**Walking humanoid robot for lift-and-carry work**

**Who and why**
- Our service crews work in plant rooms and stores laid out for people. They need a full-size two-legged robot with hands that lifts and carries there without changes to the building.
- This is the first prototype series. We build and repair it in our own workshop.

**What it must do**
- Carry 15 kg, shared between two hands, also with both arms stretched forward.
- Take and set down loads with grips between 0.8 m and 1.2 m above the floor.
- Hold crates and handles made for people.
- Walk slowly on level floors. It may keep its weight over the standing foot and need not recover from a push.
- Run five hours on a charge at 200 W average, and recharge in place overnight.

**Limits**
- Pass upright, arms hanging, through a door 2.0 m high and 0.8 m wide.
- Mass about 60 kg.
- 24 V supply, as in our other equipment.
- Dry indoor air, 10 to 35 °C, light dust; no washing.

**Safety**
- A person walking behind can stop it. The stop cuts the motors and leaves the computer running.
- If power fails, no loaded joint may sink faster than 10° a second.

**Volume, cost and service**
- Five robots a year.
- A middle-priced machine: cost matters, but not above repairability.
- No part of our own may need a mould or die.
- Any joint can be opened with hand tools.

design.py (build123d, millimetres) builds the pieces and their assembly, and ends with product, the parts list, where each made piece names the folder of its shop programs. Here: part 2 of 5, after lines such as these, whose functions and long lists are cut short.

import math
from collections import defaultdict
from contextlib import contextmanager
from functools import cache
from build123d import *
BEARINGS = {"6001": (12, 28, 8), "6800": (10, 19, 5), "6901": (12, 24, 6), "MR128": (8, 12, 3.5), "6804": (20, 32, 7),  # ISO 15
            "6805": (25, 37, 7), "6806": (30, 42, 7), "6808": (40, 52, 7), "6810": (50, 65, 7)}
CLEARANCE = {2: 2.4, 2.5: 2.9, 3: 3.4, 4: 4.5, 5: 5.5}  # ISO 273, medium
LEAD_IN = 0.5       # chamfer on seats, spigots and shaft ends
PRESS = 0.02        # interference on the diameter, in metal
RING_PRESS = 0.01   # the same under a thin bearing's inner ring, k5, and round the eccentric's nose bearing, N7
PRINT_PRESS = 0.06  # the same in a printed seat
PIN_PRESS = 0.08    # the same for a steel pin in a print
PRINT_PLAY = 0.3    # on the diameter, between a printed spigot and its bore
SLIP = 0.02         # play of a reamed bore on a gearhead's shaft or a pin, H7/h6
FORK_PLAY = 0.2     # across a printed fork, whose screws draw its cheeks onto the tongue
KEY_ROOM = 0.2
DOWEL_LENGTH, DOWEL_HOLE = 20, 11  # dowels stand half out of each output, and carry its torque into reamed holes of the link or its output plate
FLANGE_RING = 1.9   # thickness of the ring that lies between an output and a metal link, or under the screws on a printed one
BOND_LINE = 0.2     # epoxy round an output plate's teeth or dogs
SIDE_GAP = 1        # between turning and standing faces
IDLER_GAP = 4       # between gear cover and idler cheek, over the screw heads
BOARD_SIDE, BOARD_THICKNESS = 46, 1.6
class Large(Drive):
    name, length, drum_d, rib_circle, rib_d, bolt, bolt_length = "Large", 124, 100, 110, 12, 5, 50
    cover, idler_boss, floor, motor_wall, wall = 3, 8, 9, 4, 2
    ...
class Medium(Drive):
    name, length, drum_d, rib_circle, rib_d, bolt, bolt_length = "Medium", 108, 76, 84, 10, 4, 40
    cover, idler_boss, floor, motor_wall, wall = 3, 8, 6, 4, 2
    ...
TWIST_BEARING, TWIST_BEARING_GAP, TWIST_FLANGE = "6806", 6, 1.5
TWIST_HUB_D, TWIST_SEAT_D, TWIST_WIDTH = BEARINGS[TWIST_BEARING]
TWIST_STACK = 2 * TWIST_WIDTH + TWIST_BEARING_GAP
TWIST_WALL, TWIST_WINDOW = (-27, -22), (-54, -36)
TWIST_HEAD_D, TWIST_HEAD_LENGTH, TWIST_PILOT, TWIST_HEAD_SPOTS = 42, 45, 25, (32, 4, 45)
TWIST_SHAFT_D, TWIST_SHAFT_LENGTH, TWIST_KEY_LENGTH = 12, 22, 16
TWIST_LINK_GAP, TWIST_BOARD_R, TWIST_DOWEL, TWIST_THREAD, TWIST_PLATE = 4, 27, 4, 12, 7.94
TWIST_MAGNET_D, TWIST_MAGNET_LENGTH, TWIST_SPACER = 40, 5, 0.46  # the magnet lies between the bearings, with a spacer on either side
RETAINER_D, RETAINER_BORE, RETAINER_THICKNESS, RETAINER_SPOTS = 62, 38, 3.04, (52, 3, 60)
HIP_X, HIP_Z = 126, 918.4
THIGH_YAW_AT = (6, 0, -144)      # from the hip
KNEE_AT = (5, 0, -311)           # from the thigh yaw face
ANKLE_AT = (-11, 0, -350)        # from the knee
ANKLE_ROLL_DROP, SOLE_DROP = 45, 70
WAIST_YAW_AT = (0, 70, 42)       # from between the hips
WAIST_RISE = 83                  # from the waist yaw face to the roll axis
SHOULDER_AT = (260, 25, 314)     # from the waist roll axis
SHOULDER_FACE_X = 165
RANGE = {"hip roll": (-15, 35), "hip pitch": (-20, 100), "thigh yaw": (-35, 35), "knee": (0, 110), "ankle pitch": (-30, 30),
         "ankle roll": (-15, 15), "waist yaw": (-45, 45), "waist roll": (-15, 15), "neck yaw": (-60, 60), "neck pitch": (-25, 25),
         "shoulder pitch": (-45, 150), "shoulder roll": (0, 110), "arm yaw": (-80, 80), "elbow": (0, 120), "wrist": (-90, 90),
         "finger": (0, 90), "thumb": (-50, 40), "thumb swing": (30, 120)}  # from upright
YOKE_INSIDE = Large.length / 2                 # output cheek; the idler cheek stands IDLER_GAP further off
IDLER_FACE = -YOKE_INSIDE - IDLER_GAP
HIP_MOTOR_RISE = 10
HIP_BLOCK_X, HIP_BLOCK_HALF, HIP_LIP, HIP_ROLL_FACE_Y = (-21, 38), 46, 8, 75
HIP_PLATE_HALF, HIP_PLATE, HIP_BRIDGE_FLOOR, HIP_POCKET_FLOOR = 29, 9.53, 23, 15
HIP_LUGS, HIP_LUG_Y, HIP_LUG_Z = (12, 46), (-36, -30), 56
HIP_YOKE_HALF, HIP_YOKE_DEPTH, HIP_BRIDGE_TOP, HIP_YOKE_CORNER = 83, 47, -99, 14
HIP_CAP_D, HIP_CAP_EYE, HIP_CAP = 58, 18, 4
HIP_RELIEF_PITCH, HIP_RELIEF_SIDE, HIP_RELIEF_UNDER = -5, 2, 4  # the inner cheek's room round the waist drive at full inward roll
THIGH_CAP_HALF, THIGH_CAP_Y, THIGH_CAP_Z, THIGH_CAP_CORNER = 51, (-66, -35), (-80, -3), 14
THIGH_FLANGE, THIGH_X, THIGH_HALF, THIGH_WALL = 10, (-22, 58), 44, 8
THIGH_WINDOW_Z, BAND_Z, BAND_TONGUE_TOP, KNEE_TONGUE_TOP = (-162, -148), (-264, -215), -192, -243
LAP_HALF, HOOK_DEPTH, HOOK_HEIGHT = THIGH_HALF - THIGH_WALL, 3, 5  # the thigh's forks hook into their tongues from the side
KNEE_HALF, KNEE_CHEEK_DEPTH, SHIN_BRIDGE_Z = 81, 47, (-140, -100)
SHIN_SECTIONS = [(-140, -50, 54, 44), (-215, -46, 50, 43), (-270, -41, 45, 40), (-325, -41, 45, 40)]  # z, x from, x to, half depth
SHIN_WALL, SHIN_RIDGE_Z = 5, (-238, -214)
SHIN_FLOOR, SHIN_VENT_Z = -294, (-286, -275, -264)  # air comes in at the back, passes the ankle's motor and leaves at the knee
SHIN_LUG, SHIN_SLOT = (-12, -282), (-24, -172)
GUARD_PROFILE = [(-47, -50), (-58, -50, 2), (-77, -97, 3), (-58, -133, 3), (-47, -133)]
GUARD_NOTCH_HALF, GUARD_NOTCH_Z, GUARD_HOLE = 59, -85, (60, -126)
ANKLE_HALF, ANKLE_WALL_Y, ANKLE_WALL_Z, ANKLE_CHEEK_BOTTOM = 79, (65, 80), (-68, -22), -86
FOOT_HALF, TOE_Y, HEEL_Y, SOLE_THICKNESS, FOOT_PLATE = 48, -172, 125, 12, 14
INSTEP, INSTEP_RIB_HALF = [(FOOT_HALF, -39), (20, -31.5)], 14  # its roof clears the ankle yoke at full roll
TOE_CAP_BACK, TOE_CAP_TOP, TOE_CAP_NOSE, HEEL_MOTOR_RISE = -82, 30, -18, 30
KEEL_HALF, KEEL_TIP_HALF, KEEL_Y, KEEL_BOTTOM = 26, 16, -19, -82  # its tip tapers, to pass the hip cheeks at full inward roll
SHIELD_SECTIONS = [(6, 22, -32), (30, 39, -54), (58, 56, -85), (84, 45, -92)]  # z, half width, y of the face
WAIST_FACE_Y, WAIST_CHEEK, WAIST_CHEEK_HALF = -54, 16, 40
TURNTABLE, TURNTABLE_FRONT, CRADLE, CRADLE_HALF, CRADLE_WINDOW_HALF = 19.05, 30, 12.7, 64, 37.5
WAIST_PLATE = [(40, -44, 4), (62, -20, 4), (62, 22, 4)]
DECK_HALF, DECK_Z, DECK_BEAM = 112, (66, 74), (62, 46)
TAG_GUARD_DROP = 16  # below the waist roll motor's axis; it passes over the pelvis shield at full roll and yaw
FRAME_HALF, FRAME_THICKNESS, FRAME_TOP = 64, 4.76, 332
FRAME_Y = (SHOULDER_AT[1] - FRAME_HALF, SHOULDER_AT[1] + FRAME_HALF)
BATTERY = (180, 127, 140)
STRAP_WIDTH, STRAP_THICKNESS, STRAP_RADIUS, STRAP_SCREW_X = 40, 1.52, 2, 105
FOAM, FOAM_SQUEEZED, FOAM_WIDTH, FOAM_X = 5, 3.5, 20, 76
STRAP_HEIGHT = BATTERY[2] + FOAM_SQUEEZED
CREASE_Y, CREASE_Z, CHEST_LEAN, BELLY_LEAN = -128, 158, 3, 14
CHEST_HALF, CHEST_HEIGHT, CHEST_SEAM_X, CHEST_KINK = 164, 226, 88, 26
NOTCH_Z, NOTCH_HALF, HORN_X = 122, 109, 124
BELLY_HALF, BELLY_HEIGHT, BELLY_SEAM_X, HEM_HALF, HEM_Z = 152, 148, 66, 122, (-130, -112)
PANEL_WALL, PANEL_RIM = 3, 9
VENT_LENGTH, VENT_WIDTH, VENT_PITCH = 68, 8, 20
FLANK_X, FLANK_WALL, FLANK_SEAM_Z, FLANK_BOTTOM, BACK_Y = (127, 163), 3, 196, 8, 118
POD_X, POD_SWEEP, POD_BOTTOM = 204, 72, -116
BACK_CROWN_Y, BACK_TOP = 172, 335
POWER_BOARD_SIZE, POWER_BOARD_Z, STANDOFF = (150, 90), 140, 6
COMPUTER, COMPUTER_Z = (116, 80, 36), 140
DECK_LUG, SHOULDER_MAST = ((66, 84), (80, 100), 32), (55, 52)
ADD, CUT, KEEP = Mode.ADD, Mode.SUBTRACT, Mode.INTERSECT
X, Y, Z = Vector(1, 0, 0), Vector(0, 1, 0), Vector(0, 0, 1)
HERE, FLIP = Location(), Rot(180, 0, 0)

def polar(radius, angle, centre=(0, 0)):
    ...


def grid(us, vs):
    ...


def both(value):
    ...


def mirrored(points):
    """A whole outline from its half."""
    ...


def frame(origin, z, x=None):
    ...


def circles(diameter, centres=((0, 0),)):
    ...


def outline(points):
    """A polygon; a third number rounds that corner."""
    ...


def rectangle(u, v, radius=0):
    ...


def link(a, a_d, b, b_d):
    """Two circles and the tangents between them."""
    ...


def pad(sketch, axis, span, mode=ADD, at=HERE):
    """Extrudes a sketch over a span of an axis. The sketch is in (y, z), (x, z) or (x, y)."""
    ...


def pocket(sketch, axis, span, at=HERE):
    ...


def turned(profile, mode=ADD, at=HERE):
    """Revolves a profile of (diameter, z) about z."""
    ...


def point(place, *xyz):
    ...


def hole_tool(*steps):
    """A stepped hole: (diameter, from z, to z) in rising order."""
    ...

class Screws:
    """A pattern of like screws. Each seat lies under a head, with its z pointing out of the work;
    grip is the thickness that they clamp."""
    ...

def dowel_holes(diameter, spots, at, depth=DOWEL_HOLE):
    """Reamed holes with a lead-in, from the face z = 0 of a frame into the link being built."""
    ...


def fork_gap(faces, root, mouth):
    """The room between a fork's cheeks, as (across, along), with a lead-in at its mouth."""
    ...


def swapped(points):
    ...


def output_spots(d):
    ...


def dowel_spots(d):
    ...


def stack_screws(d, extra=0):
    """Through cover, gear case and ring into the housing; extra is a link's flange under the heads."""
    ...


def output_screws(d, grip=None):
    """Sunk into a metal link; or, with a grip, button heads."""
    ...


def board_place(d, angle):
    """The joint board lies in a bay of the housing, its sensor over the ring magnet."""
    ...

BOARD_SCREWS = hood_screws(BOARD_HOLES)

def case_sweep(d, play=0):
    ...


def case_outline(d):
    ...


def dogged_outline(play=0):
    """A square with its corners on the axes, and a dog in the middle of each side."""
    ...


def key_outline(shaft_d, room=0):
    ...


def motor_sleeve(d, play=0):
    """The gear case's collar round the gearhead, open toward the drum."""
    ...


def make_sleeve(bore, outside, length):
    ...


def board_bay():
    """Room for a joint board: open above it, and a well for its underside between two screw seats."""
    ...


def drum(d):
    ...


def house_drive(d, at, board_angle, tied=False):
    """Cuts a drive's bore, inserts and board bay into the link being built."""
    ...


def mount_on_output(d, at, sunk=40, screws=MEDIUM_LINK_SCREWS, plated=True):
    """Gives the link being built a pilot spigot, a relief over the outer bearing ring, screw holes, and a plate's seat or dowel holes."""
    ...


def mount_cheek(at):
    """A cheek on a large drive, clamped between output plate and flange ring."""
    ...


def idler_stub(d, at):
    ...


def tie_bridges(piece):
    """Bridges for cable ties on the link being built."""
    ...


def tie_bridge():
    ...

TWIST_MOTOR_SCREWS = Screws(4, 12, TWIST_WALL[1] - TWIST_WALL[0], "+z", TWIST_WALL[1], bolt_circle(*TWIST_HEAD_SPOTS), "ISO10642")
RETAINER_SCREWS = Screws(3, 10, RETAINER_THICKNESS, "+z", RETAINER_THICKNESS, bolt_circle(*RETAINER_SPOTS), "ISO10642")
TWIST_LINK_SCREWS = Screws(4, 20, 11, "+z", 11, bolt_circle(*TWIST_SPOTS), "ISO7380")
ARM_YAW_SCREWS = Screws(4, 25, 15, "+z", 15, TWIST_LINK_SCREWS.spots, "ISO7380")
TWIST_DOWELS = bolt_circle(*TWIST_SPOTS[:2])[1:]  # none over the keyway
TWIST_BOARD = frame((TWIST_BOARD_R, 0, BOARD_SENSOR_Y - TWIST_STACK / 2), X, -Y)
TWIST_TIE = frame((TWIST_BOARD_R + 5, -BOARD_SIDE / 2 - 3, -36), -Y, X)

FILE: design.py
def twist_hub_profile():
    seat, back = TWIST_HUB_D + RING_PRESS, -TWIST_STACK - TWIST_FLANGE
    return [(seat - 2 * LEAD_IN, 0), (seat, -LEAD_IN), (seat, -TWIST_STACK), (TWIST_HUB_D + 3, -TWIST_STACK), (TWIST_HUB_D + 3, back)]


@cache
def make_twist_hub():
    back, bore = -TWIST_STACK - TWIST_FLANGE, TWIST_SHAFT_D + SLIP
    with BuildPart() as hub:
        turned([(bore, 0), *twist_hub_profile(), (bore, back)])
        pocket(key_outline(TWIST_SHAFT_D, KEY_ROOM), "z", (back, 0))
        pocket(circles(4, TWIST_LINK_SCREWS.spots), "z", (-TWIST_THREAD, 0))
        pocket(circles(TWIST_DOWEL - PRESS, TWIST_DOWELS), "z", (-DOWEL_HOLE, 0))
    return hub.part


@cache
def make_twist_retainer():
    with BuildPart() as retainer:
        add(make_sleeve(RETAINER_BORE, RETAINER_D, RETAINER_THICKNESS))
        RETAINER_SCREWS.clearance_holes()
    return retainer.part


def make_twist_spacer():
    """Bears on an inner ring only, and keeps the magnet off the seal and the outer ring."""
    return make_sleeve(TWIST_HUB_D + 0.2, TWIST_HUB_D + 3.5, TWIST_SPACER)


@cache
def make_twist_output_plate():
    """Bonded into the elbow cap with epoxy. Its boss reaches through the retainer to the hub and takes the dowels."""
    with BuildPart() as plate:
        pad(dogged_outline(), "z", (0, TWIST_PLATE))
        add(make_sleeve(TWIST_HUB_D + 3, RETAINER_D, TWIST_LINK_GAP), mode=CUT)
        pocket(circles(TWIST_SHAFT_D), "z", (0, TWIST_PLATE))
        pocket(circles(CLEARANCE[ARM_YAW_SCREWS.size], ARM_YAW_SCREWS.spots), "z", (0, TWIST_PLATE))
        dowel_holes(TWIST_DOWEL, TWIST_DOWELS, HERE, TWIST_PLATE)
    return plate.part


@cache
def make_twist_flange_ring():
    with BuildPart() as ring:
        add(make_sleeve(TWIST_SHAFT_D, TWIST_HUB_D + 3, FLANGE_RING))
        pocket(circles(CLEARANCE[ARM_YAW_SCREWS.size], ARM_YAW_SCREWS.spots), "z", (0, FLANGE_RING))
    return ring.part


def house_twist(at):
    """Cuts a twist drive's seats into the link being built."""
    (motor_face, wall), top = TWIST_WALL, -130
    seat, motor, pilot, shaft = TWIST_SEAT_D - PRINT_PRESS, TWIST_HEAD_D + 0.6, TWIST_PILOT + PRINT_PLAY, TWIST_SHAFT_D + 5
    turned([(0, 0), (seat + 2 * LEAD_IN, 0), (seat, -LEAD_IN), (seat, -TWIST_STACK), (RETAINER_BORE, -TWIST_STACK), (RETAINER_BORE, wall),
            (shaft, wall), (shaft, motor_face + 2.3), (pilot, motor_face + 2.3), (pilot, motor_face), (motor, motor_face),
            (motor, top), (0, top)], CUT, at)
    add(at * TWIST_BOARD * board_bay(), mode=CUT)
    pocket(rectangle(both(5), (-TWIST_HEAD_D / 2 - 6, 0), 1), "z", (top, TWIST_WINDOW[1]), at)  # way of the motor's leads
    pocket(rectangle(both(5), TWIST_WINDOW, 3), "y", (-45, -10), at)
    add(at * TWIST_TIE * tie_bridge())
    BOARD_SCREWS.pilot_holes(at * TWIST_BOARD)
    pocket(circles(9.4, TWIST_MOTOR_SCREWS.spots), "z", (wall, -TWIST_STACK), at)
    TWIST_MOTOR_SCREWS.clearance_holes(at=at)
    RETAINER_SCREWS.insert_holes(at)


def twist_pilot(root):
    """A link's spigot, as (diameter, z) from its tip in the hub."""
    pilot = TWIST_SHAFT_D - PRINT_PLAY
    return [(0, -3), (pilot - 1, -3), (pilot, -2.5), (pilot, root)]


def mount_on_twist(at):
    boss = TWIST_HUB_D + 3
    turned([*twist_pilot(0), (boss, 0), (boss, TWIST_LINK_GAP), (0, TWIST_LINK_GAP)], at=at)
    dowel_holes(TWIST_DOWEL, TWIST_DOWELS, at)
    TWIST_LINK_SCREWS.clearance_holes(20, at)


def mount_on_twist_plate(at):
    """The same for a link that is clamped between an output plate and a flange ring."""
    pocket(dogged_outline(BOND_LINE), "z", (0, TWIST_PLATE), at)
    turned([*twist_pilot(TWIST_PLATE), (0, TWIST_PLATE)], at=at)
    pocket(circles(TWIST_DOWEL + 2 * PRINT_PLAY, TWIST_DOWELS), "z", (0, DOWEL_HOLE), at)
    pocket(circles(TWIST_HUB_D + 4), "z", (ARM_YAW_SCREWS.grip - FLANGE_RING, 25), at)
    ARM_YAW_SCREWS.clearance_holes(at=at)


# ================================================================ legs
def crosswise(centre, rise):
    """A large drive across a leg, gear case inboard, its motor so many degrees up from the front."""
    return frame(Vector(centre) - X * YOKE_INSIDE, X, (0, *polar(1, 180 - rise)))


HIP_ROLL_DRIVE = frame((0, HIP_ROLL_FACE_Y + Large.length, 0), -Y, Z)
HIP_PITCH_DRIVE = crosswise((0, 0, 0), HIP_MOTOR_RISE)
THIGH_DRIVE = frame((0, 0, -Large.length), Z, -X)
UPRIGHT_DRIVE = crosswise((0, 0, 0), 90)
HEEL_DRIVE = frame((0, ANKLE_WALL_Y[1] + Medium.length, 0), -Y, (polar(1, HEEL_MOTOR_RISE)[0], 0, polar(1, HEEL_MOTOR_RISE)[1]))
BOARD_ANGLE = {"hip roll": -120, "hip pitch": 120, "thigh yaw": -90, "knee": -120, "ankle pitch": -55, "ankle roll": 65,
               "waist yaw": 180, "waist roll": 180, "shoulder pitch": 180, "shoulder roll": -90, "elbow": -54}

THIGH_MIDDLE = sum(THIGH_X) / 2
HIP_PLATE_AT = HIP_ROLL_DRIVE * Pos(0, 0, Large.length + FLANGE_RING)
HIP_PLATE_Y = HIP_ROLL_FACE_Y - FLANGE_RING - HIP_PLATE
HIP_PLATE_SCREWS = output_screws(Large, FLANGE_RING + HIP_PLATE)
HIP_LIP_SCREWS = [Screws(5, 16, HIP_LIP, way, side * (HIP_BLOCK_HALF + HIP_LIP), grid((-13, 0, 13), [HIP_PLATE_Y + HIP_PLATE / 2]), "ISO7380")
                  for way, side in (("+z", 1), ("-z", -1))]
THIGH_YAW_SCREWS = output_screws(Large, HIP_BRIDGE_FLOOR + FLANGE_RING)
HIP_CHEEK_SCREWS = Screws(5, 20, 10, "-x", IDLER_FACE - 10, grid(both(32), (-110, -128)))
THIGH_CAP_SCREWS = [Screws(2.9, 13, 3, way, side * THIGH_CAP_HALF, grid([-42], (-20, -62)), "TAPPING")
                    for way, side in (("+x", 1), ("-x", -1))]
BAND_SCREWS, KNEE_SCREWS = ([Screws(5, 16, THIGH_WALL, way, side * THIGH_HALF, grid((THIGH_MIDDLE - half, THIGH_MIDDLE + half), [z]), "ISO7380")
                             for way, side in (("-y", -1), ("+y", 1))] for half, z in ((20, -203), (17, -254)))
KNEE_CHEEK_SPOTS = grid(both(30), (-110, -130))
KNEE_OUTER_SCREWS = Screws(5, 20, 10, "+x", YOKE_INSIDE + 10, KNEE_CHEEK_SPOTS)
KNEE_INNER_SCREWS = Screws(5, 20, 10, "-x", IDLER_FACE - 10, KNEE_CHEEK_SPOTS)
GUARD_SCREWS = [Screws(4, 16, 8, "-y", -KNEE_CHEEK_DEPTH - 8, [(x, -64)]) for x in (72, -72)]
ANKLE_CHEEK_SCREWS = Screws(5, 16, 6, "-x", IDLER_FACE - 6, grid(both(sum(ANKLE_WALL_Y) / 2), (-34, -58)))
FOOT_TOP = SOLE_THICKNESS + FOOT_PLATE - SOLE_DROP
TOE_SCREWS = Screws(4, 16, 8, "-z", FOOT_TOP - 8, grid(both(38), (TOE_CAP_BACK - 9, TOE_Y + 14)))
TOE_BEARING, TOE_PIN, TOE_PIN_DEPTH = "6001", (12, 35), 25
TOE_BEARING_SEAT = frame((0, -ANKLE_WALL_Y[1], -ANKLE_ROLL_DROP), Y)
TOE_PIN_SEAT = frame((0, TOE_CAP_BACK, 0), Y)  # the pin is shut in between this blind hole and the ankle yoke


def hip_plate_threads():
    """From and to, in the plate's upper and lower edge."""
    return [[[side * x, y, HIP_PLATE / 2] for x in (HIP_BLOCK_HALF, HIP_BLOCK_HALF - 10)] for side in both(1) for y, _ in HIP_LIP_SCREWS[0].spots]


def hip_plate_outline():
    return rectangle(both(HIP_BLOCK_HALF), both(HIP_PLATE_HALF), 5)


@cache
def make_hip_plate():
    """Carries the leg on the hip roll drive; x is up."""
    with BuildPart() as plate:
        pad(hip_plate_outline(), "z", (0, HIP_PLATE))
        for holes in (circles(Large.pilot), circles(CLEARANCE[Large.bolt], output_spots(Large)), circles(Large.dowel + SLIP, dowel_spots(Large))):
            pocket(holes, "z", (0, HIP_PLATE))
        for start, end in hip_plate_threads():
            pocket(circles(HIP_LIP_SCREWS[0].size, [tuple(start[1:])]), "x", (start[0], end[0]))
    return plate.part


@cache
def make_hip_housing():
    with BuildPart() as housing:
        add(HIP_PITCH_DRIVE * drum(Large))
        pad(rectangle((10, HIP_PLATE_Y), both(HIP_BLOCK_HALF), 1), "x", HIP_BLOCK_X)
        pad(rectangle((42, HIP_ROLL_FACE_Y), both(HIP_BLOCK_HALF + HIP_LIP), 1.5), "x", HIP_BLOCK_X)
        pocket(outline(swapped(fork_gap(both(HIP_BLOCK_HALF), HIP_PLATE_Y, HIP_ROLL_FACE_Y))), "x", HIP_BLOCK_X)
        pocket(circles(Large.hub_d), "y", (HIP_PLATE_Y - 3.5, HIP_PLATE_Y))
        pad(rectangle((HIP_LUGS[0] - 18, HIP_LUGS[1] + 14), (30, HIP_LUG_Z - 4), 2), "y", HIP_LUG_Y)
        for x in HIP_LUGS:
            pad(link((x, HIP_LUG_Z - 12), 26, (x, HIP_LUG_Z - 1), 13), "y", HIP_LUG_Y)
        pocket(circles(5, grid(HIP_LUGS, [HIP_LUG_Z - 1])), "y", HIP_LUG_Y)
        house_drive(Large, HIP_PITCH_DRIVE, BOARD_ANGLE["hip pitch"], tied=True)
        for screws in HIP_LIP_SCREWS:
            screws.clearance_holes()
        tie_bridges("Hip housing")
    return housing.part


def hip_yoke_front():
    bottom = THIGH_YAW_AT[2]
    return outline(mirrored([(HIP_YOKE_HALF, bottom, HIP_YOKE_CORNER), (HIP_YOKE_HALF, HIP_YOKE_DEPTH + 1)]))


def cheek_outline(half, bottom, top, radius):
    return outline(mirrored([(half, bottom), (half, top, radius)]))


@cache
def make_hip_yoke():
    bottom = THIGH_YAW_AT[2]
    with BuildPart() as yoke:
        pad(cheek_outline(HIP_YOKE_DEPTH, bottom, HIP_YOKE_DEPTH, HIP_YOKE_DEPTH - 2), "x", (YOKE_INSIDE, HIP_YOKE_HALF))
        pad(outline([(IDLER_FACE, bottom), (YOKE_INSIDE, bottom), (YOKE_INSIDE, HIP_BRIDGE_TOP + 4), (YOKE_INSIDE - 4, HIP_BRIDGE_TOP),
                     (IDLER_FACE, HIP_BRIDGE_TOP)]), "y", both(HIP_YOKE_DEPTH))
        pad(hip_yoke_front(), "y", both(HIP_YOKE_DEPTH + 1), KEEP)
        for x in ((IDLER_FACE + 15, -24), (36, YOKE_INSIDE - 6)):  # lightening pockets
            pocket(rectangle(x, both(HIP_YOKE_DEPTH - 8), 5), "z", (bottom + HIP_POCKET_FLOOR, HIP_BRIDGE_TOP))
        pocket(rectangle((-30, 42), both(27), 5), "z", (bottom + HIP_BRIDGE_FLOOR, HIP_BRIDGE_TOP))
        pocket(rectangle(both(HIP_YOKE_DEPTH - 10), (HIP_BRIDGE_TOP + 10, -40), 8), "x", (YOKE_INSIDE, HIP_YOKE_HALF - 8))
        for z in (-112, -130):
            pocket(rectangle(both(1.5), (z - 4, z + 4)), "y", (-HIP_YOKE_DEPTH, 5 - HIP_YOKE_DEPTH))
        mount_cheek(HIP_PITCH_DRIVE)
        pocket(circles(HIP_CAP_D - PRINT_PRESS), "x", (HIP_YOKE_HALF - HIP_CAP, HIP_YOKE_HALF))
        mount_on_output(Large, Pos(THIGH_YAW_AT) * THIGH_DRIVE, 0, THIGH_YAW_SCREWS)
        HIP_CHEEK_SCREWS.insert_holes()
        tie_bridges("Hip yoke")
    return yoke.part


def make_hip_cap():
    """Closes the hip yoke over its screws; a finger draws it out by the eye."""
    return make_sleeve(HIP_CAP_EYE, HIP_CAP_D, HIP_CAP)


def waist_drive_room():
    """The waist yaw drive's gear case with its screw heads, as it lies to the hip yoke when the leg is rolled right in."""
    with BuildPart() as room:
        pad(case_sweep(Medium, HIP_RELIEF_SIDE), "z", (-HIP_RELIEF_UNDER, Medium.drum_z))
        fillet(room.edges().group_by(Axis.Z)[0], 3)
    leg = Pos(HIP_X, 0, 0) * Rot(0, -RANGE["hip roll"][0], 0) * Rot(-HIP_RELIEF_PITCH, 0, 0)
    return leg.inverse() * Pos(WAIST_YAW_AT) * WAIST_YAW_DRIVE * room.part


@cache
def make_hip_cheek():
    with BuildPart() as cheek:
        edge = [(HIP_YOKE_DEPTH, THIGH_YAW_AT[2]), (HIP_YOKE_DEPTH, HIP_BRIDGE_TOP - 9), (20, -62, 30), (22, 30, 20)]  # passes shield and waist drive
        pad(outline(mirrored(edge)), "x", (-HIP_YOKE_HALF, IDLER_FACE))
        pad(hip_yoke_front(), "y", both(HIP_YOKE_DEPTH + 1), KEEP)
        add(waist_drive_room(), mode=CUT)
        idler_stub(Large, HIP_PITCH_DRIVE)
        HIP_CHEEK_SCREWS.clearance_holes(10)
    return cheek.part


@cache
def make_thigh_drum():
    inside = THIGH_CAP_HALF - PANEL_WALL
    with BuildPart() as housing:
        add(THIGH_DRIVE * drum(Large))
        for y, z in THIGH_CAP_SCREWS[0].spots:
            pad(rectangle((y - 5, -20), (z - 5, z + 5), 2), "x", both(inside))
        house_drive(Large, THIGH_DRIVE, BOARD_ANGLE["thigh yaw"])
        for screws in THIGH_CAP_SCREWS:
            screws.pilot_holes()
    return housing.part


def thigh_front(inset=0, corner=THIGH_CAP_CORNER):
    return outline(mirrored([(THIGH_CAP_HALF - inset, THIGH_CAP_Y[0] + inset, corner - inset), (THIGH_CAP_HALF - inset, THIGH_CAP_Y[1])]))


@cache
def make_thigh_cap():
    with BuildPart() as cap:
        pad(thigh_front(), "z", THIGH_CAP_Z)
        fillet([e for e in cap.edges().group_by(Axis.Z)[-1] if e.center().Y < THIGH_CAP_Y[1] - 1], 2)
        pocket(thigh_front(PANEL_WALL), "z", THIGH_CAP_Z)
        pocket(rectangle((-26, -14), (-60, -57), 1), "y", (THIGH_CAP_Y[0], THIGH_CAP_Y[0] + PANEL_WALL))
        for screws in THIGH_CAP_SCREWS:
            screws.clearance_holes()
    return cap.part


def hooked_fork(tip, root):
    """Cuts a fork whose cheeks end in hooks. These carry the knee's moment; the screws only close the cheeks."""
    half, top = LAP_HALF + FORK_PLAY / 2, tip + HOOK_HEIGHT
    pocket(outline(mirrored([(half - HOOK_DEPTH, tip), (half - HOOK_DEPTH, top), (half, top), (half, root + PRINT_PLAY)])), "x", THIGH_X)


def hook_grooves(tip, span):
    """Cuts a tongue's grooves for the hooks of a fork that ends at tip."""
    low, high = tip, tip + HOOK_HEIGHT + 2 * SLIP
    for side in both(1):
        pocket(rectangle(span, (low, high)), "y", (side * (LAP_HALF - HOOK_DEPTH), side * THIGH_HALF))


@cache
def make_thigh():
    top, (inner, outer) = -Large.length, THIGH_X
    under = top - THIGH_FLANGE
    with BuildPart() as thigh:
        pad(thigh_front(corner=6), "z", (under, THIGH_CAP_Z[0] - 0.5))
        pocket(thigh_front(PANEL_WALL, 6), "z", (top, 0))
        pocket(case_sweep(Large, SIDE_GAP), "z", (0, Large.length), THIGH_DRIVE)
        pad(case_outline(Large), "z", (-THIGH_FLANGE, 0), at=THIGH_DRIVE)
        pad(rectangle(THIGH_X, both(THIGH_HALF), 3), "z", (BAND_Z[1], top))
        pad(outline([(inner, under), (inner - 42, under), (inner - 42, under - 40, 5), (inner, under - 48)]), "y", both(18))
        pocket(rectangle((inner - 38, inner + 5), (under - 36, under), 3), "y", both(14))
        pocket(rectangle((inner + 4, outer - 4), both(LAP_HALF), 3), "z", (BAND_TONGUE_TOP, under))
        hooked_fork(BAND_Z[1], BAND_TONGUE_TOP)
        pocket(rectangle((THIGH_MIDDLE - 12, THIGH_MIDDLE + 12), THIGH_WINDOW_Z, 1), "y", both(THIGH_HALF))
        stack_screws(Large, THIGH_FLANGE).clearance_holes(at=THIGH_DRIVE)
        for screws in BAND_SCREWS:
            screws.clearance_holes()
        tie_bridges("Thigh")
    return thigh.part


@cache
def make_thigh_band():
    (inner, outer), (bottom, top) = THIGH_X, BAND_Z
    motor_top = KNEE_AT[2] + Large.offset + 25
    with BuildPart() as band:
        pad(outline([(inner, top), (inner, top - 14), (inner + 9, top - 24, 6), (inner + 9, bottom), (outer - 4, bottom), (outer, top)]), "y", both(THIGH_HALF))
        pad(rectangle(THIGH_X, both(LAP_HALF), 2), "z", (top, BAND_TONGUE_TOP))
        hook_grooves(top, THIGH_X)
        hooked_fork(bottom, KNEE_TONGUE_TOP)
        pocket(cheek_outline(25, bottom, motor_top, 22), "x", THIGH_X)
        pocket(rectangle((inner + 8, outer - 8), both(22), 4), "z", (bottom, BAND_TONGUE_TOP))
        for upper, lower in zip(BAND_SCREWS, KNEE_SCREWS):
            upper.insert_holes()
            lower.clearance_holes()
        tie_bridges("Thigh band")
    return band.part

@cache
def make_knee_housing():
    drive = Pos(KNEE_AT) * UPRIGHT_DRIVE
    with BuildPart() as housing:
        add(drive * drum(Large))
        pad(rectangle(both(LAP_HALF), (KNEE_AT[2], KNEE_TONGUE_TOP), 1), "x", (THIGH_X[0] + 9, THIGH_X[1] - 4))
        hook_grooves(BAND_Z[0], both(KNEE_HALF))
        pocket(motor_sleeve(Large, 4), "z", (Large.length - 26, Large.length), drive)  # air for the motor's cooling slots
        house_drive(Large, drive, BOARD_ANGLE["knee"], tied=True)
        for screws in KNEE_SCREWS:
            screws.insert_holes()
    return housing.part


def knee_cheek_outline():
    return cheek_outline(KNEE_CHEEK_DEPTH, SHIN_BRIDGE_Z[0], 44, 28)


@cache
def make_knee_outer_cheek():
    with BuildPart() as cheek:
        pad(knee_cheek_outline(), "x", (YOKE_INSIDE, KNEE_HALF))
        chamfer(cheek.edges().group_by(Axis.X)[-1], 2)
        pocket(rectangle(both(30), (-96, -36), 8), "x", (KNEE_HALF - 8, KNEE_HALF))
        mount_cheek(UPRIGHT_DRIVE)
        KNEE_OUTER_SCREWS.clearance_holes(10)
        GUARD_SCREWS[0].insert_holes()
    return cheek.part


@cache
def make_knee_inner_cheek():
    with BuildPart() as cheek:
        pad(knee_cheek_outline(), "x", (-KNEE_HALF, IDLER_FACE))
        chamfer(cheek.edges().group_by(Axis.X)[0], 2)
        pocket(rectangle(both(30), (-96, -36), 8), "x", (-KNEE_HALF, 8 - KNEE_HALF))
        idler_stub(Large, UPRIGHT_DRIVE)
        KNEE_INNER_SCREWS.clearance_holes(10)
        GUARD_SCREWS[1].insert_holes()
    return cheek.part


@cache
def make_knee_guard():
    top, nose, bottom = (GUARD_PROFILE[k][1] for k in (0, 2, 4))
    with BuildPart() as guard:
        pad(outline(GUARD_PROFILE), "x", both(KNEE_HALF + 2))
        pad(rectangle(both(19), (bottom + 4, nose - 8), 2), "y", (-75, -55))
        pad(outline(mirrored([(KNEE_HALF - 10, bottom - 1, 6), (KNEE_HALF + 1, nose - 4, 10), (KNEE_HALF + 1, top + 1),
                              (GUARD_NOTCH_HALF, top + 1), (GUARD_NOTCH_HALF, GUARD_NOTCH_Z, 2)])), "y", (-80, -40), KEEP)
        pocket(rectangle(both(12), (bottom + 8, nose - 12), 2), "y", (-76, -66))
        pocket(circles(6, mirrored([GUARD_HOLE])), "y", (-76, -56))
        for screws in GUARD_SCREWS:
            screws.clearance_holes(20)
    return guard.part


def lofted(sections, mode=ADD):
    """A ruled loft through (sketch, plane) pairs."""
    loft([plane.location * sketch for sketch, plane in sections], ruled=True, mode=mode)


def shin_sections(rows, inset):
    return [(rectangle((x0 + inset, x1 - inset), both(half - inset), 8 - inset), Plane.XY.offset(z)) for z, x0, x1, half in rows]


@cache
def make_shin():
    drive, (low, high) = Pos(ANKLE_AT) * UPRIGHT_DRIVE, SHIN_RIDGE_Z
    _, x0, x1, half = SHIN_SECTIONS[1]
    with BuildPart() as shin:
        lofted(shin_sections(SHIN_SECTIONS, 0))
        pocket(rectangle((0, Large.offset + 28), both(60)), "z", (0, Large.drum_z), drive)
        pad(rectangle(both(SHIN_SECTIONS[0][3] + 1), SHIN_BRIDGE_Z, 1), "x", (IDLER_FACE, YOKE_INSIDE))
        add(drive * drum(Large))
        pad(outline([(4 - half, low - 4), (-5 - half, low + 4), (-5 - half, high - 12), (4 - half, high - 2)]), "x", (0, x1 - 8))
        pad(outline([(6 - half, low - 62), (-1 - half, low - 62), (-1 - half, low - 2), (-8 - half, low + 3), (-4 - half, low + 10),
                     (-8 - half, high - 8), (4 - half, high + 2)]), "x", (x0 + 16, 0))
        lofted(shin_sections([(SHIN_BRIDGE_Z[1], *SHIN_SECTIONS[0][1:]), *SHIN_SECTIONS[:2], (-246, *SHIN_SECTIONS[2][1:])], SHIN_WALL), CUT)
        _, _, side, depth = SHIN_SECTIONS[-1]
        chamber = (point(drive, 0, 0, Large.motor_z + Large.gearhead_length).X, side - SHIN_WALL)
        pocket(rectangle(both(depth - SHIN_WALL - 1), (SHIN_FLOOR, low), 6), "x", chamber)
        for z in SHIN_VENT_Z:
            pocket(rectangle((chamber[0] + 16, chamber[1] - 6), (z - 2.5, z + 2.5), 2), "y", (0, half))
        pad(circles(18, [(2 - depth, SHIN_LUG[1])]), "x", (SHIN_LUG[0] - 3, SHIN_LUG[0] + 3))
        pocket(rectangle(both(9), both(12), 3), "x", (0, YOKE_INSIDE), Pos(0, *SHIN_SLOT))
        house_drive(Large, drive, BOARD_ANGLE["ankle pitch"])
        KNEE_OUTER_SCREWS.insert_holes()
        KNEE_INNER_SCREWS.insert_holes()
        tie_bridges("Shin")
    return shin.part


def ankle_cheek_outline():
    return outline(mirrored([(ANKLE_WALL_Y[1], ANKLE_CHEEK_BOTTOM, 8), (ANKLE_WALL_Y[1], ANKLE_WALL_Z[1] + 6, 10), (30, 46, 34)]))


@cache
def make_ankle_yoke():
    _, seat, width = BEARINGS[TOE_BEARING]
    with BuildPart() as yoke:
        pad(ankle_cheek_outline(), "x", (YOKE_INSIDE, ANKLE_HALF))
        chamfer(yoke.edges().group_by(Axis.X)[-1], 2)
        for side in both(1):
            pad(rectangle((IDLER_FACE, YOKE_INSIDE), ANKLE_WALL_Z), "y", [side * y for y in ANKLE_WALL_Y])
        pad(circles(Medium.seat_d + 7, [(0, -ANKLE_ROLL_DROP)]), "y", ANKLE_WALL_Y)
        pocket(rectangle(both(54), (ANKLE_CHEEK_BOTTOM + 10, -38), 8), "x", (ANKLE_HALF - 9, ANKLE_HALF))
        mount_cheek(UPRIGHT_DRIVE)
        mount_on_output(Medium, Pos(0, 0, -ANKLE_ROLL_DROP) * HEEL_DRIVE, 10)
        add(TOE_BEARING_SEAT * hole_tool((seat - PRINT_PRESS, 0, width), (seat - 4, width, width + 1), (TOE_PIN[0] - 4, width + 1, 20)),
            mode=CUT)  # its floor keeps the toe pin in; the hole lets a ball-end driver through to the heel drive's screws
        ANKLE_CHEEK_SCREWS.insert_holes()
    return yoke.part


@cache
def make_ankle_cheek():
    with BuildPart() as cheek:
        pad(ankle_cheek_outline(), "x", (-ANKLE_HALF, IDLER_FACE))
        chamfer(cheek.edges().group_by(Axis.X)[0], 1)
        pocket(rectangle(both(54), (ANKLE_CHEEK_BOTTOM + 10, -38), 8), "x", (-ANKLE_HALF, 7 - ANKLE_HALF))
        idler_stub(Large, UPRIGHT_DRIVE)
        ANKLE_CHEEK_SCREWS.clearance_holes(10)
    return cheek.part


def instep_rib(play=0):
    """The instep's middle rib runs out under the toe cap."""
    top = INSTEP[-1][1] + play
    return outline([(TOE_Y + 22 - 5 * play, FOOT_TOP), (TOE_CAP_BACK + 1, FOOT_TOP), (TOE_CAP_BACK + 1, top), (TOE_CAP_BACK - 14, top)])


@cache
def make_foot():
    bottom, back = FOOT_TOP - FOOT_PLATE, ANKLE_WALL_Y[1] + Medium.length - Medium.drum_z
    with BuildPart() as foot:
        pad(rectangle(both(FOOT_HALF), (TOE_Y, back), 5), "z", (bottom, FOOT_TOP))
        pocket(outline([(HEEL_Y, bottom), (back, bottom), (back, FOOT_TOP - 4)]), "x", both(FOOT_HALF))
        pad(outline(mirrored([(FOOT_HALF - 8, FOOT_TOP), (30, -15)])), "y", (ANKLE_WALL_Y[1] + SIDE_GAP, back))
        add(HEEL_DRIVE * drum(Medium))
        pad(outline(mirrored([(FOOT_HALF, FOOT_TOP), *INSTEP])), "y", (TOE_CAP_BACK + 0.5, ANKLE_WALL_Y[1] + SIDE_GAP))
        pad(instep_rib(), "x", both(INSTEP_RIB_HALF))
        for side in both(1):
            pocket(rectangle((side * INSTEP_RIB_HALF, side * 36), (TOE_CAP_BACK + 22, 66), 8), "z", (bottom + 6, 0))
        house_drive(Medium, HEEL_DRIVE, BOARD_ANGLE["ankle roll"])
        TOE_SCREWS.clearance_holes(10)
    return foot.part


@cache
def make_toe_cap():
    slope = math.degrees(math.atan2(TOE_CAP_TOP - TOE_CAP_NOSE, TOE_CAP_BACK - 12 - TOE_Y))
    with BuildPart() as cap:
        pad(outline([(TOE_Y, FOOT_TOP), (TOE_CAP_BACK, FOOT_TOP), (TOE_CAP_BACK, TOE_CAP_TOP), (TOE_CAP_BACK - 12, TOE_CAP_TOP, 6),
                     (TOE_Y, TOE_CAP_NOSE, 6)]), "x", both(FOOT_HALF))
        pad(rectangle(both(FOOT_HALF), (TOE_Y, TOE_CAP_BACK), 5), "z", (FOOT_TOP, TOE_CAP_TOP), KEEP)
        pocket(outline([(TOE_Y + 8, FOOT_TOP), (TOE_CAP_BACK - 20, FOOT_TOP), (TOE_CAP_BACK - 20, TOE_CAP_NOSE + 2), (TOE_Y + 50, TOE_CAP_NOSE + 23),
                        (TOE_Y + 8, FOOT_TOP + 5)]), "x", both(30))
        pocket(instep_rib(0.5), "x", both(INSTEP_RIB_HALF + 0.5))
        pocket(rectangle(both(FOOT_HALF - 5), (TOE_Y + 24, TOE_CAP_BACK - 20), 4), "z", (FOOT_TOP, TOE_CAP_NOSE))
        pocket(circles(5, grid(both(24), [36])), "z", (-1.5, 1), Pos(0, TOE_Y, TOE_CAP_NOSE) * Rot(slope, 0, 0))
        pocket(circles(TOE_PIN[0] - PIN_PRESS), "z", (-TOE_PIN_DEPTH, 0), TOE_PIN_SEAT)
        TOE_SCREWS.insert_holes()
    return cap.part


@cache
def make_sole():
    with BuildPart() as sole:
        pad(rectangle(both(FOOT_HALF), (TOE_Y, HEEL_Y), 5), "z", (0, SOLE_THICKNESS))
        pocket(circles(10, TOE_SCREWS.spots), "z", (0, SOLE_THICKNESS))  # for the toe cap's screws
    return sole.part


# ================================================================ pelvis and waist
WAIST_YAW_DRIVE = frame((0, 0, -Medium.length), Z, -Y)
WAIST_ROLL_DRIVE = frame((0, WAIST_FACE_Y + Large.length, 0), -Y, X)
WAIST_YAW_FACE = Pos(0, WAIST_YAW_AT[1], -WAIST_RISE)
WAIST_FRONT, WAIST_BACK = WAIST_FACE_Y - WAIST_CHEEK, WAIST_FACE_Y + Large.length + IDLER_GAP
CRADLE_Z = [FLANGE_RING + TURNTABLE + z - WAIST_RISE for z in (0, CRADLE)]
CRADLE_BACK = WAIST_BACK + 24
CRADLE_SCREWS = Screws(5, 25, CRADLE, "+z", CRADLE_Z[1], grid(both(51), (39, 52, 86)), "ISO10642")
WAIST_BLOCK_SCREWS = Screws(5, 20, CRADLE, "-z", CRADLE_Z[0], mirrored(grid((9, 21, 33), [WAIST_FRONT + WAIST_CHEEK / 2])), "ISO10642")
SHIELD_SCREWS = Screws(4, 12, 4, "-y", KEEL_Y - 4, grid(both(11), [-2]), "ISO7380")
WAIST_CHEEK_SCREWS = Screws(5, 20, 10, "+z", CRADLE_Z[1] + 10, grid(both(38), [WAIST_BACK + 15]))
WAIST_PLATE_SCREWS = Screws(5, 12, 4, "-y", WAIST_FRONT - 4, grid(both(32), (-11, 14)), "ISO7380")
WAIST_BOSS_AT = frame((0, WAIST_FRONT - 4, -10), -Y, X)


@cache
def make_pelvis():
    hips = [Pos(x, 0, 0) * HIP_ROLL_DRIVE for x in both(HIP_X)]
    waist, top = Pos(WAIST_YAW_AT) * WAIST_YAW_DRIVE, WAIST_YAW_AT[2] - SIDE_GAP
    front, back = HIP_ROLL_FACE_Y + SIDE_GAP, HIP_ROLL_FACE_Y + Large.length - Large.drum_z
    drum_foot = top + SIDE_GAP - Medium.length + Medium.drum_z
    with BuildPart() as pelvis:
        pad(rectangle(both(HIP_X - 34), (front, back)), "z", (drum_foot, top - 12))
        pad(rectangle(both(44), (0, top + 5), 5), "y", (back - 18, back))
        add([waist * drum(Medium), *[hip * drum(Large) for hip in hips]])
        pad(rectangle(both(KEEL_HALF), (KEEL_Y, WAIST_YAW_AT[1]), 6), "z", (drum_foot, top - 12))
        lofted([(outline(mirrored([(half, KEEL_Y, 6), (half, KEEL_Y + 8)])), Plane.XY.offset(z))
                for half, z in ((KEEL_TIP_HALF, KEEL_BOTTOM), (KEEL_HALF, drum_foot))])
        for side in both(1):
            pocket(rectangle((side * 44, side * 74), (front + 12, back - 12), 8), "z", (-50, 50))
        pocket(rectangle(both(36), (WAIST_YAW_AT[1] + 44, back - 18), 8), "z", (-50, 50))
        add(waist * board_place(Medium, BOARD_ANGLE["waist yaw"]) * Pos(0, 0, 30) * board_bay(), mode=CUT)
        for hip, side in zip(hips, both(1)):
            house_drive(Large, hip, side * BOARD_ANGLE["hip roll"], tied=True)
        house_drive(Medium, waist, BOARD_ANGLE["waist yaw"], tied=True)
        SHIELD_SCREWS.insert_holes()
        tie_bridges("Pelvis")
    return pelvis.part


@cache
def make_pelvis_shield():
    def section(half, y):
        return outline(mirrored([(0.55 * half, y), (half, y + 7), (half, y + 13), (0.55 * half, y + 7)]))

    low, half, y = SHIELD_SECTIONS[0]
    (top, top_half, top_y), foot = SHIELD_SECTIONS[-1], SHIELD_SCREWS.spots[0][1]
    with BuildPart() as shield:
        lofted([(section(width, depth), Plane.XY.offset(z)) for z, width, depth in SHIELD_SECTIONS])
        pad(outline([(y + 1, low + 4), (y + 3, low), (KEEL_Y - 4, low - 2), (KEEL_Y - 4, foot - 7), (KEEL_Y, foot - 7), (KEEL_Y, low + 14)]),
            "x", both(half - 4))
        eyes = grid(both(top_half - 6), [top - 2])
        pad(circles(14, eyes), "y", (top_y, top_y + 11))
        pocket(circles(4, eyes), "y", (top_y, top_y + 20))
        for x, z in ((-23, (46, 66)), (0, (42, 76)), (23, (46, 66))):
            pocket(rectangle((x - 3, x + 3), z, 2.5), "y", (top_y - 1, 0))
        SHIELD_SCREWS.clearance_holes(25)
    return shield.part


def turntable_outline():
    return rectangle(both(CRADLE_HALF - 2), (TURNTABLE_FRONT, CRADLE_BACK), 8)


@cache
def make_waist_turntable():
    with BuildPart() as table:
        pad(turntable_outline(), "z", (CRADLE_Z[0] - TURNTABLE, CRADLE_Z[0]))
        for holes in (circles(Medium.pilot), circles(Medium.dowel + SLIP, dowel_spots(Medium))):
            pocket(holes, "z", (0, FLANGE_RING + TURNTABLE), WAIST_YAW_FACE)
        output_screws(Medium).clearance_holes(TURNTABLE, WAIST_YAW_FACE * WAIST_YAW_DRIVE)
        pocket(circles(CRADLE_SCREWS.size, CRADLE_SCREWS.spots), "z", (CRADLE_Z[0] - TURNTABLE, CRADLE_Z[0]))
    return table.part


def cradle_outlines():
    """The frame that reaches forward under the waist roll drive, and its window for the drum's ribs."""
    return (outline(mirrored([(WAIST_CHEEK_HALF + 8, WAIST_FRONT, 8), (CRADLE_HALF, WAIST_FACE_Y + 8, 12), (CRADLE_HALF, CRADLE_BACK, 10)])),
            rectangle(both(CRADLE_WINDOW_HALF), (WAIST_FACE_Y, WAIST_BACK), 8))


@cache
def make_waist_cradle():
    edge, window = cradle_outlines()
    with BuildPart() as cradle:
        pad(edge, "z", CRADLE_Z)
        pocket(window, "z", CRADLE_Z)
        pocket(circles(WAIST_CHEEK_SCREWS.size, WAIST_CHEEK_SCREWS.spots), "z", CRADLE_Z)
        CRADLE_SCREWS.clearance_holes()
        WAIST_BLOCK_SCREWS.clearance_holes()
    return cradle.part


@cache
def make_waist_block():
    with BuildPart() as block:
        pad(cheek_outline(WAIST_CHEEK_HALF, CRADLE_Z[1], 34, 18), "y", (WAIST_FRONT, WAIST_FACE_Y))
        mount_cheek(WAIST_ROLL_DRIVE)
        WAIST_BLOCK_SCREWS.insert_holes()
        WAIST_PLATE_SCREWS.insert_holes()
    return block.part


@cache
def make_waist_cheek():
    foot = (CRADLE_Z[1], CRADLE_Z[1] + WAIST_CHEEK_SCREWS.grip)
    with BuildPart() as cheek:
        pad(rectangle(both(WAIST_CHEEK_HALF + 5), (WAIST_BACK, CRADLE_BACK), 3), "z", foot)
        pad(outline(mirrored([(31, foot[1]), (22, 22, 20)])), "y", (WAIST_BACK, WAIST_BACK + WAIST_CHEEK))
        idler_stub(Large, WAIST_ROLL_DRIVE)
        WAIST_CHEEK_SCREWS.clearance_holes()
    return cheek.part


@cache
def make_waist_plate():
    with BuildPart() as plate:
        pad(outline(mirrored(WAIST_PLATE)), "y", (WAIST_FRONT - 4, WAIST_FRONT))
        pocket(circles(12.1), "z", (-4, 0), WAIST_BOSS_AT)
        WAIST_PLATE_SCREWS.clearance_holes()
    return plate.part


@cache
def make_waist_boss():
    with BuildPart() as boss:
        turned([(0, -4), (12, -4), (12, 0), (24, 0), (24, 5, 1), (0, 5)])
        for y in (-7, -1, 5):
            pocket(rectangle(both(13), (y, y + 2)), "z", (2, 5))
    return boss.part


# ================================================================ torso
FRAME_FACES = (FRAME_Y[0] - FRAME_THICKNESS, FRAME_Y[1] + FRAME_THICKNESS)
SHOULDER_PITCH_DRIVE = frame((SHOULDER_FACE_X - Medium.length, *SHOULDER_AT[1:]), X, -Z)
CHEST = Pos(0, CREASE_Y, CREASE_Z) * Rot(-CHEST_LEAN, 0, 0)
BELLY = Pos(0, CREASE_Y, CREASE_Z) * Rot(BELLY_LEAN, 0, 0)
POWER_BOARD_AT = frame((0, FRAME_FACES[1] + STANDOFF, POWER_BOARD_Z), Y, -X)
CONTACTOR_AT = frame((-52, FRAME_FACES[1], 232), Y, -X)
COMPUTER_AT = frame((0, FRAME_FACES[0], COMPUTER_Z), -Y, X)
SENSOR_AT = frame((0, FRAME_FACES[0], 240), -Y, X)
STOP_BUTTON_AT, SWITCH_AT, INLET_AT = (frame((x, BACK_CROWN_Y, z), Y, -X) for x, z in ((30, 290), (84, 230), (-40, 295)))


def frame_screws(spots):
    return [Screws(5, 16, FRAME_THICKNESS, way, y, spots, "ISO7380") for way, y in zip(("-y", "+y"), FRAME_FACES)]


def plate_screws(size, grip, spots, at):
    """Into the tapped frame plates."""
    return Screws(size, math.floor(grip + FRAME_THICKNESS), grip, "+z", grip, spots, at=at)


DECK_SCREWS = frame_screws(grid((-100, -74, 74, 100), [58]))
SHOULDER_ROWS, SHOULDER_LEG, FRAME_DOWEL, FRAME_DOWEL_DEPTH = (SHOULDER_AT[2] - 41, SHOULDER_AT[2] + 11), 15, 6, 13
SHOULDER_SPOTS, SHOULDER_DOWELS = grid((98, 119), SHOULDER_ROWS), grid([108.5], SHOULDER_ROWS)  # the dowels carry the arm's moment
FRAME_DOWEL_SEATS = [frame((x, y, z), way) for y, way in zip(FRAME_Y, (Y, -Y)) for x, z in SHOULDER_DOWELS]
SHOULDER_SCREWS = frame_screws(SHOULDER_SPOTS)
STRAP_SCREWS = Screws(4, 10, STRAP_THICKNESS, "+z", DECK_Z[1] + STRAP_THICKNESS, grid(both(STRAP_SCREW_X), [SHOULDER_AT[1]]))
POST_SCREWS = Screws(5, 20, FRAME_THICKNESS, "+y", FRAME_FACES[1], grid([0], (250, 315)), "ISO7380")
RIB_SCREWS = plate_screws(4, 6, grid(both(76), (174, 196)), frame((0, FRAME_FACES[0], 0), -Y, X))
BACK_SCREWS = plate_screws(4, 6, grid(both(55), [76]) + grid(both(80), [280]), frame((0, FRAME_FACES[1], 0), Y, -X))
POWER_BOARD_HOLES = grid(both(70), both(40)) + grid(both(21), both(40))
LIMB_SOCKETS = {"left arm": ("J11", -50, 30), "right arm": ("J12", 50, 30), "left leg": ("J13", -46, -30), "right leg": ("J14", 46, -30),
                "waist": ("J15", 0, -30)}
POWER_BOARD_SCREWS = plate_screws(3, STANDOFF + BOARD_THICKNESS, POWER_BOARD_HOLES, POWER_BOARD_AT * Pos(0, 0, -STANDOFF))
CONTACTOR_SCREWS = plate_screws(4, 4, grid(both(29), [0]), CONTACTOR_AT)
COMPUTER_SCREWS = plate_screws(4, 2, grid(both(40), both(46)), COMPUTER_AT)
SENSOR_SCREWS = plate_screws(3, 2, grid(both(22), [0]), SENSOR_AT)
CHEST_SCREWS, HORN_SCREWS = (Screws(4, 10, PANEL_WALL, "-y", 0, spots, "ISO7380")
                             for spots in (grid(both(71), [47]) + grid(both(51), [10]), [(107, 47), (110, 10)]))
BELLY_SCREWS = Screws(4, 10, PANEL_WALL, "-y", 0, grid(both(55), [sum(HEM_Z) / 2]), "ISO7380")
UPPER_FLANK_SCREWS = Screws(4, 10, FLANK_WALL, "+x", FLANK_X[1], [(SHOULDER_AT[1] + y, SHOULDER_AT[2] + z) for y, z in grid(both(57), both(12))], "ISO10642")
LOWER_FLANK_SCREWS = Screws(4, 12, 4, "+x", DECK_HALF + 4, grid((-15, 65), [60]))


@cache
def make_torso_base():
    inner, bottom = DECK_BEAM
    with BuildPart() as base:
        add(WAIST_ROLL_DRIVE * drum(Large))
        pad(outline(mirrored([(30, 30), (44, DECK_Z[0])])), "y", (WAIST_FACE_Y + 24, WAIST_FACE_Y + Large.length - Large.drum_z))
        pad(outline(mirrored([(inner - 8, DECK_Z[0]), (inner, bottom), (DECK_HALF, bottom, 3), (DECK_HALF, DECK_Z[1])])), "y", FRAME_Y)
        for side in both(1):
            pocket(rectangle((side * 66, side * 96), (FRAME_Y[0] + 17, FRAME_Y[1] - 17), 6), "z", (bottom, DECK_Z[0] + 3))
            pad(rectangle([side * x for x in DECK_LUG[0]], DECK_LUG[1], 2), "z", (DECK_LUG[2], bottom + 1))
        guard = (Large.offset - 24, Large.offset + 24)  # in front of the motor's tags
        pad(outline([(guard[0], bottom + 1), *[(x, -TAG_GUARD_DROP, 22) for x in guard], (guard[1], bottom + 1)]), "y", (WAIST_FRONT + 2, WAIST_FRONT + 5))
        pad(rectangle((inner + 2, guard[1]), (WAIST_FRONT + 5, FRAME_Y[0] + 8)), "z", (bottom - 3, bottom + 1))
        house_drive(Large, WAIST_ROLL_DRIVE, BOARD_ANGLE["waist roll"], tied=True)
        for screws in (*DECK_SCREWS, STRAP_SCREWS, LOWER_FLANK_SCREWS):
            screws.insert_holes()
        LOWER_FLANK_SCREWS.insert_holes(Pos(0, 2 * SHOULDER_AT[1]) * Rot(0, 0, 180))
        tie_bridges("Torso base")
    return base.part


def seats_on_plate(*patterns):
    return [(screws.size, seat.position.X, seat.position.Z) for screws in patterns for seat in screws.seats]


def frame_plate_layout(rear):
    """Outline, windows, clearance holes and tapped holes, in (x, z)."""
    top = [(127, FRAME_TOP + 2, 5), (90, FRAME_TOP + 2, 5), (60, 270, 10)] + ([(24, 270, 6), (14, FRAME_TOP, 5)] if rear else [])
    edge = mirrored([(58, DECK_Z[0], 4), (64, 48, 4), (DECK_HALF, 48, 4), (127, 200, 20), *top])
    windows = [rectangle((side * 88, side * 104), (90, 262), 7) for side in both(1)] + [rectangle(both(50), (110, 170), 10)]
    windows += [rectangle((18, 66), (222, 258), 8)] if rear else []
    holes = DECK_SCREWS[0].spots + mirrored(SHOULDER_SPOTS) + (POST_SCREWS.spots if rear else [])
    tapped = seats_on_plate(*((BACK_SCREWS, POWER_BOARD_SCREWS, CONTACTOR_SCREWS) if rear else (RIB_SCREWS, COMPUTER_SCREWS, SENSOR_SCREWS)))
    return outline(edge), windows, holes, tapped


@cache
def make_frame_plate(rear):
    edge, windows, holes, tapped = frame_plate_layout(rear)
    through = (0, FRAME_THICKNESS)
    with BuildPart() as plate:
        pad(edge, "z", through)
        for opening in (*windows, circles(CLEARANCE[5], holes), *[circles(size, [(x, z)]) for size, x, z in tapped]):
            pocket(opening, "z", through)
        pocket(circles(FRAME_DOWEL - PRESS, mirrored(SHOULDER_DOWELS)), "z", through)
    return plate.part


@cache
def make_battery_strap():
    t, r, half, height, foot = STRAP_THICKNESS, STRAP_RADIUS, BATTERY[0] / 2, STRAP_HEIGHT, DECK_HALF
    with BuildPart() as strap:
        pad(outline(mirrored([(half, height, r), (half, 0, r + t), (foot, 0), (foot, t), (half + t, t, r), (half + t, height + t, r + t)])),
            "y", both(STRAP_WIDTH / 2))
        pocket(circles(CLEARANCE[4], grid(both(STRAP_SCREW_X), [0])), "z", (0, t))
    return strap.part


@cache
def make_battery_pad():
    """Bought; drawn at its free height, which the strap squeezes by 30%."""
    with BuildPart() as foam:
        pad(rectangle(both(FOAM_WIDTH / 2), both(STRAP_WIDTH / 2)), "z", (0, FOAM))
    return foam.part


@cache
def make_shoulder_root():
    _, y, z = SHOULDER_AT
    span = (SHOULDER_FACE_X - Medium.length + Medium.drum_z, FLANK_X[1] - FLANK_WALL)
    with BuildPart() as root:
        add(SHOULDER_PITCH_DRIVE * drum(Medium))
        pad(rectangle(FRAME_Y, (z - 19, z + 19), 2), "x", span)
        for side, face in zip(both(1), FRAME_Y):
            pad(rectangle((span[0], FLANK_X[0] - 1), (SHOULDER_ROWS[0] - 9, z), 4), "y", (face, face - side * SHOULDER_LEG))
            pocket(rectangle((127, 146), (y + side * 36, y + side * 59), 4), "z", (z - 19, z + 19))
        pad(rectangle((143, 159), (y + SHOULDER_MAST[0] - 4, FRAME_Y[1]), 2), "z", (z + 19, z + SHOULDER_MAST[1]))
        house_drive(Medium, SHOULDER_PITCH_DRIVE, BOARD_ANGLE["shoulder pitch"])
        for screws in (*SHOULDER_SCREWS, UPPER_FLANK_SCREWS):
            screws.insert_holes()
        for seat in FRAME_DOWEL_SEATS:
            dowel_holes(FRAME_DOWEL, [(0, 0)], seat, SHOULDER_LEG)
        tie_bridges("Shoulder root")
    return root.part


def inset(sketch, amount):
    with BuildSketch() as smaller:
        add(sketch)
        offset(amount=-amount, kind=Kind.INTERSECTION)
    return smaller.sketch


def panel(points):
    """A tray with its face on y = 0 and a rim behind."""
    pad(outline(points), "y", (0, PANEL_RIM))
    pocket(inset(outline(points), PANEL_WALL), "y", (PANEL_WALL, PANEL_RIM))


def vent(z):
    pocket(rectangle(both(VENT_LENGTH / 2), (z - VENT_WIDTH / 2, z + VENT_WIDTH / 2), 3), "y", (0, PANEL_WALL))


def hem_and_mitre(width):
    pad(rectangle(width, (-5, 0)), "y", (0, PANEL_RIM))
    for z in HEM_Z:
        pocket(outline([(0, z - 1.2), (1.2, z), (0, z + 1.2)]), "x", both(CHEST_HALF))
    pocket(outline([(0, 0), (PANEL_RIM, 0), (PANEL_RIM, -PANEL_RIM * math.tan(math.radians(CHEST_LEAN + BELLY_LEAN)))]), "x", both(CHEST_HALF))


def seam_grooves(x, z):
    for seam in both(x):
        pocket(outline([(seam - 0.6, 0), (seam + 0.6, 0), (seam, 0.6)]), "z", z)


@cache
def make_chest_panel():
    with BuildPart() as chest:
        panel(mirrored([(CHEST_SEAM_X, 0), (CHEST_SEAM_X, NOTCH_Z)]))
        vent(11)
        seam_grooves(CHEST_SEAM_X, (0, CHEST_HEIGHT))
        CHEST_SCREWS.clearance_holes()
    return chest.part


@cache
def make_chest_horn():
    with BuildPart() as horn:
        panel([(CHEST_SEAM_X, 0), (BELLY_HALF, 0), (CHEST_HALF - 5, CHEST_KINK), (CHEST_HALF, CHEST_KINK + 2), (CHEST_HALF, CHEST_HEIGHT),
               (HORN_X, CHEST_HEIGHT), (NOTCH_HALF, NOTCH_Z, 18), (CHEST_SEAM_X, NOTCH_Z)])
        seam_grooves(CHEST_SEAM_X, (0, CHEST_HEIGHT))
        HORN_SCREWS.clearance_holes()
    return horn.part


@cache
def make_belly_panel():
    with BuildPart() as belly:
        panel(mirrored([(BELLY_SEAM_X, 7 - BELLY_HEIGHT), (BELLY_SEAM_X, 0)]))
        for k in (1, 2):
            vent(10 - k * VENT_PITCH)
        hem_and_mitre(both(BELLY_SEAM_X))
        seam_grooves(BELLY_SEAM_X, (-BELLY_HEIGHT, 0))
        BELLY_SCREWS.clearance_holes()
    return belly.part


@cache
def make_belly_side():
    with BuildPart() as side:
        panel([(BELLY_SEAM_X, -BELLY_HEIGHT), (HEM_HALF, -BELLY_HEIGHT), (HEM_HALF + 1, HEM_Z[1]), (BELLY_HALF, -6), (BELLY_HALF, 0),
               (BELLY_SEAM_X, 0)])
        hem_and_mitre((BELLY_SEAM_X, BELLY_HALF))
        seam_grooves(BELLY_SEAM_X, (-BELLY_HEIGHT, 0))
    return side.part


@cache
def make_chest_rib():
    bar = (PANEL_RIM + 1, PANEL_RIM + 7)
    screws = Screws(4, 10, PANEL_WALL, "-y", 0, CHEST_SCREWS.spots + mirrored(HORN_SCREWS.spots))
    with BuildPart() as rib:
        pad(outline(mirrored([(42, 24, 4), (42, 0), (118, 0, 4), (118, 56, 4)])), "y", bar, at=CHEST)
        pad(circles(10, screws.spots), "y", (PANEL_WALL, bar[0]), at=CHEST)
        for side in both(1):
            pad(rectangle((side * 68, side * 84), (166, 204), 6), "y", (CREASE_Y + PANEL_RIM + 6, FRAME_FACES[0]))
            pad(rectangle((side * 48, side * 62), (HEM_Z[0] + 2, 0), 2), "y", (bar[0] + 1, bar[1] + 1), at=BELLY)
        pad(circles(10, BELLY_SCREWS.spots), "y", (PANEL_WALL, bar[1]), at=BELLY)
        screws.insert_holes(CHEST)
        BELLY_SCREWS.insert_holes(BELLY)
        RIB_SCREWS.clearance_holes(90)
    return rib.part


def waistline(top):
    """Half the torso's outline from the front."""
    return [(HEM_HALF, FLANK_BOTTOM), (HEM_HALF, 50), (BELLY_HALF - 1, CREASE_Z), (FLANK_X[1], CREASE_Z + CHEST_KINK + 4), (FLANK_X[1], top)]


def behind_panel(place, z):
    spot = point(place, 0, PANEL_RIM + 0.5, z)
    return spot.Y, spot.Z


@cache
def make_lower_flank():
    edge = waistline(FLANK_SEAM_Z)
    with BuildPart() as flank:
        pad(outline(edge + [(x - FLANK_WALL, z) for x, z in reversed(edge)]), "y", (CREASE_Y, BACK_Y))
        pad(outline([behind_panel(BELLY, -160), behind_panel(BELLY, -2), behind_panel(CHEST, 50), (BACK_Y, 210), (BACK_Y, 0)]), "x", (0, POD_X), KEEP)
        pad(circles(14, LOWER_FLANK_SCREWS.spots), "x", (DECK_HALF, HEM_HALF + 5))
        LOWER_FLANK_SCREWS.clearance_holes(20)
    return flank.part

def pod_outline(wall):
    _, y, z = SHOULDER_AT
    half, bottom, top = 80 - wall, z + POD_BOTTOM + wall, z - 26 - 4 * wall
    with BuildSketch() as sketch:
        add(outline([(y - half, bottom, 16 - wall), (y + half, bottom, 16 - wall), (y + half, top - 11), (y - half, top)]))
        add(circles(2 * (POD_SWEEP + wall), [(y, z)]), mode=CUT)
    return sketch.sketch
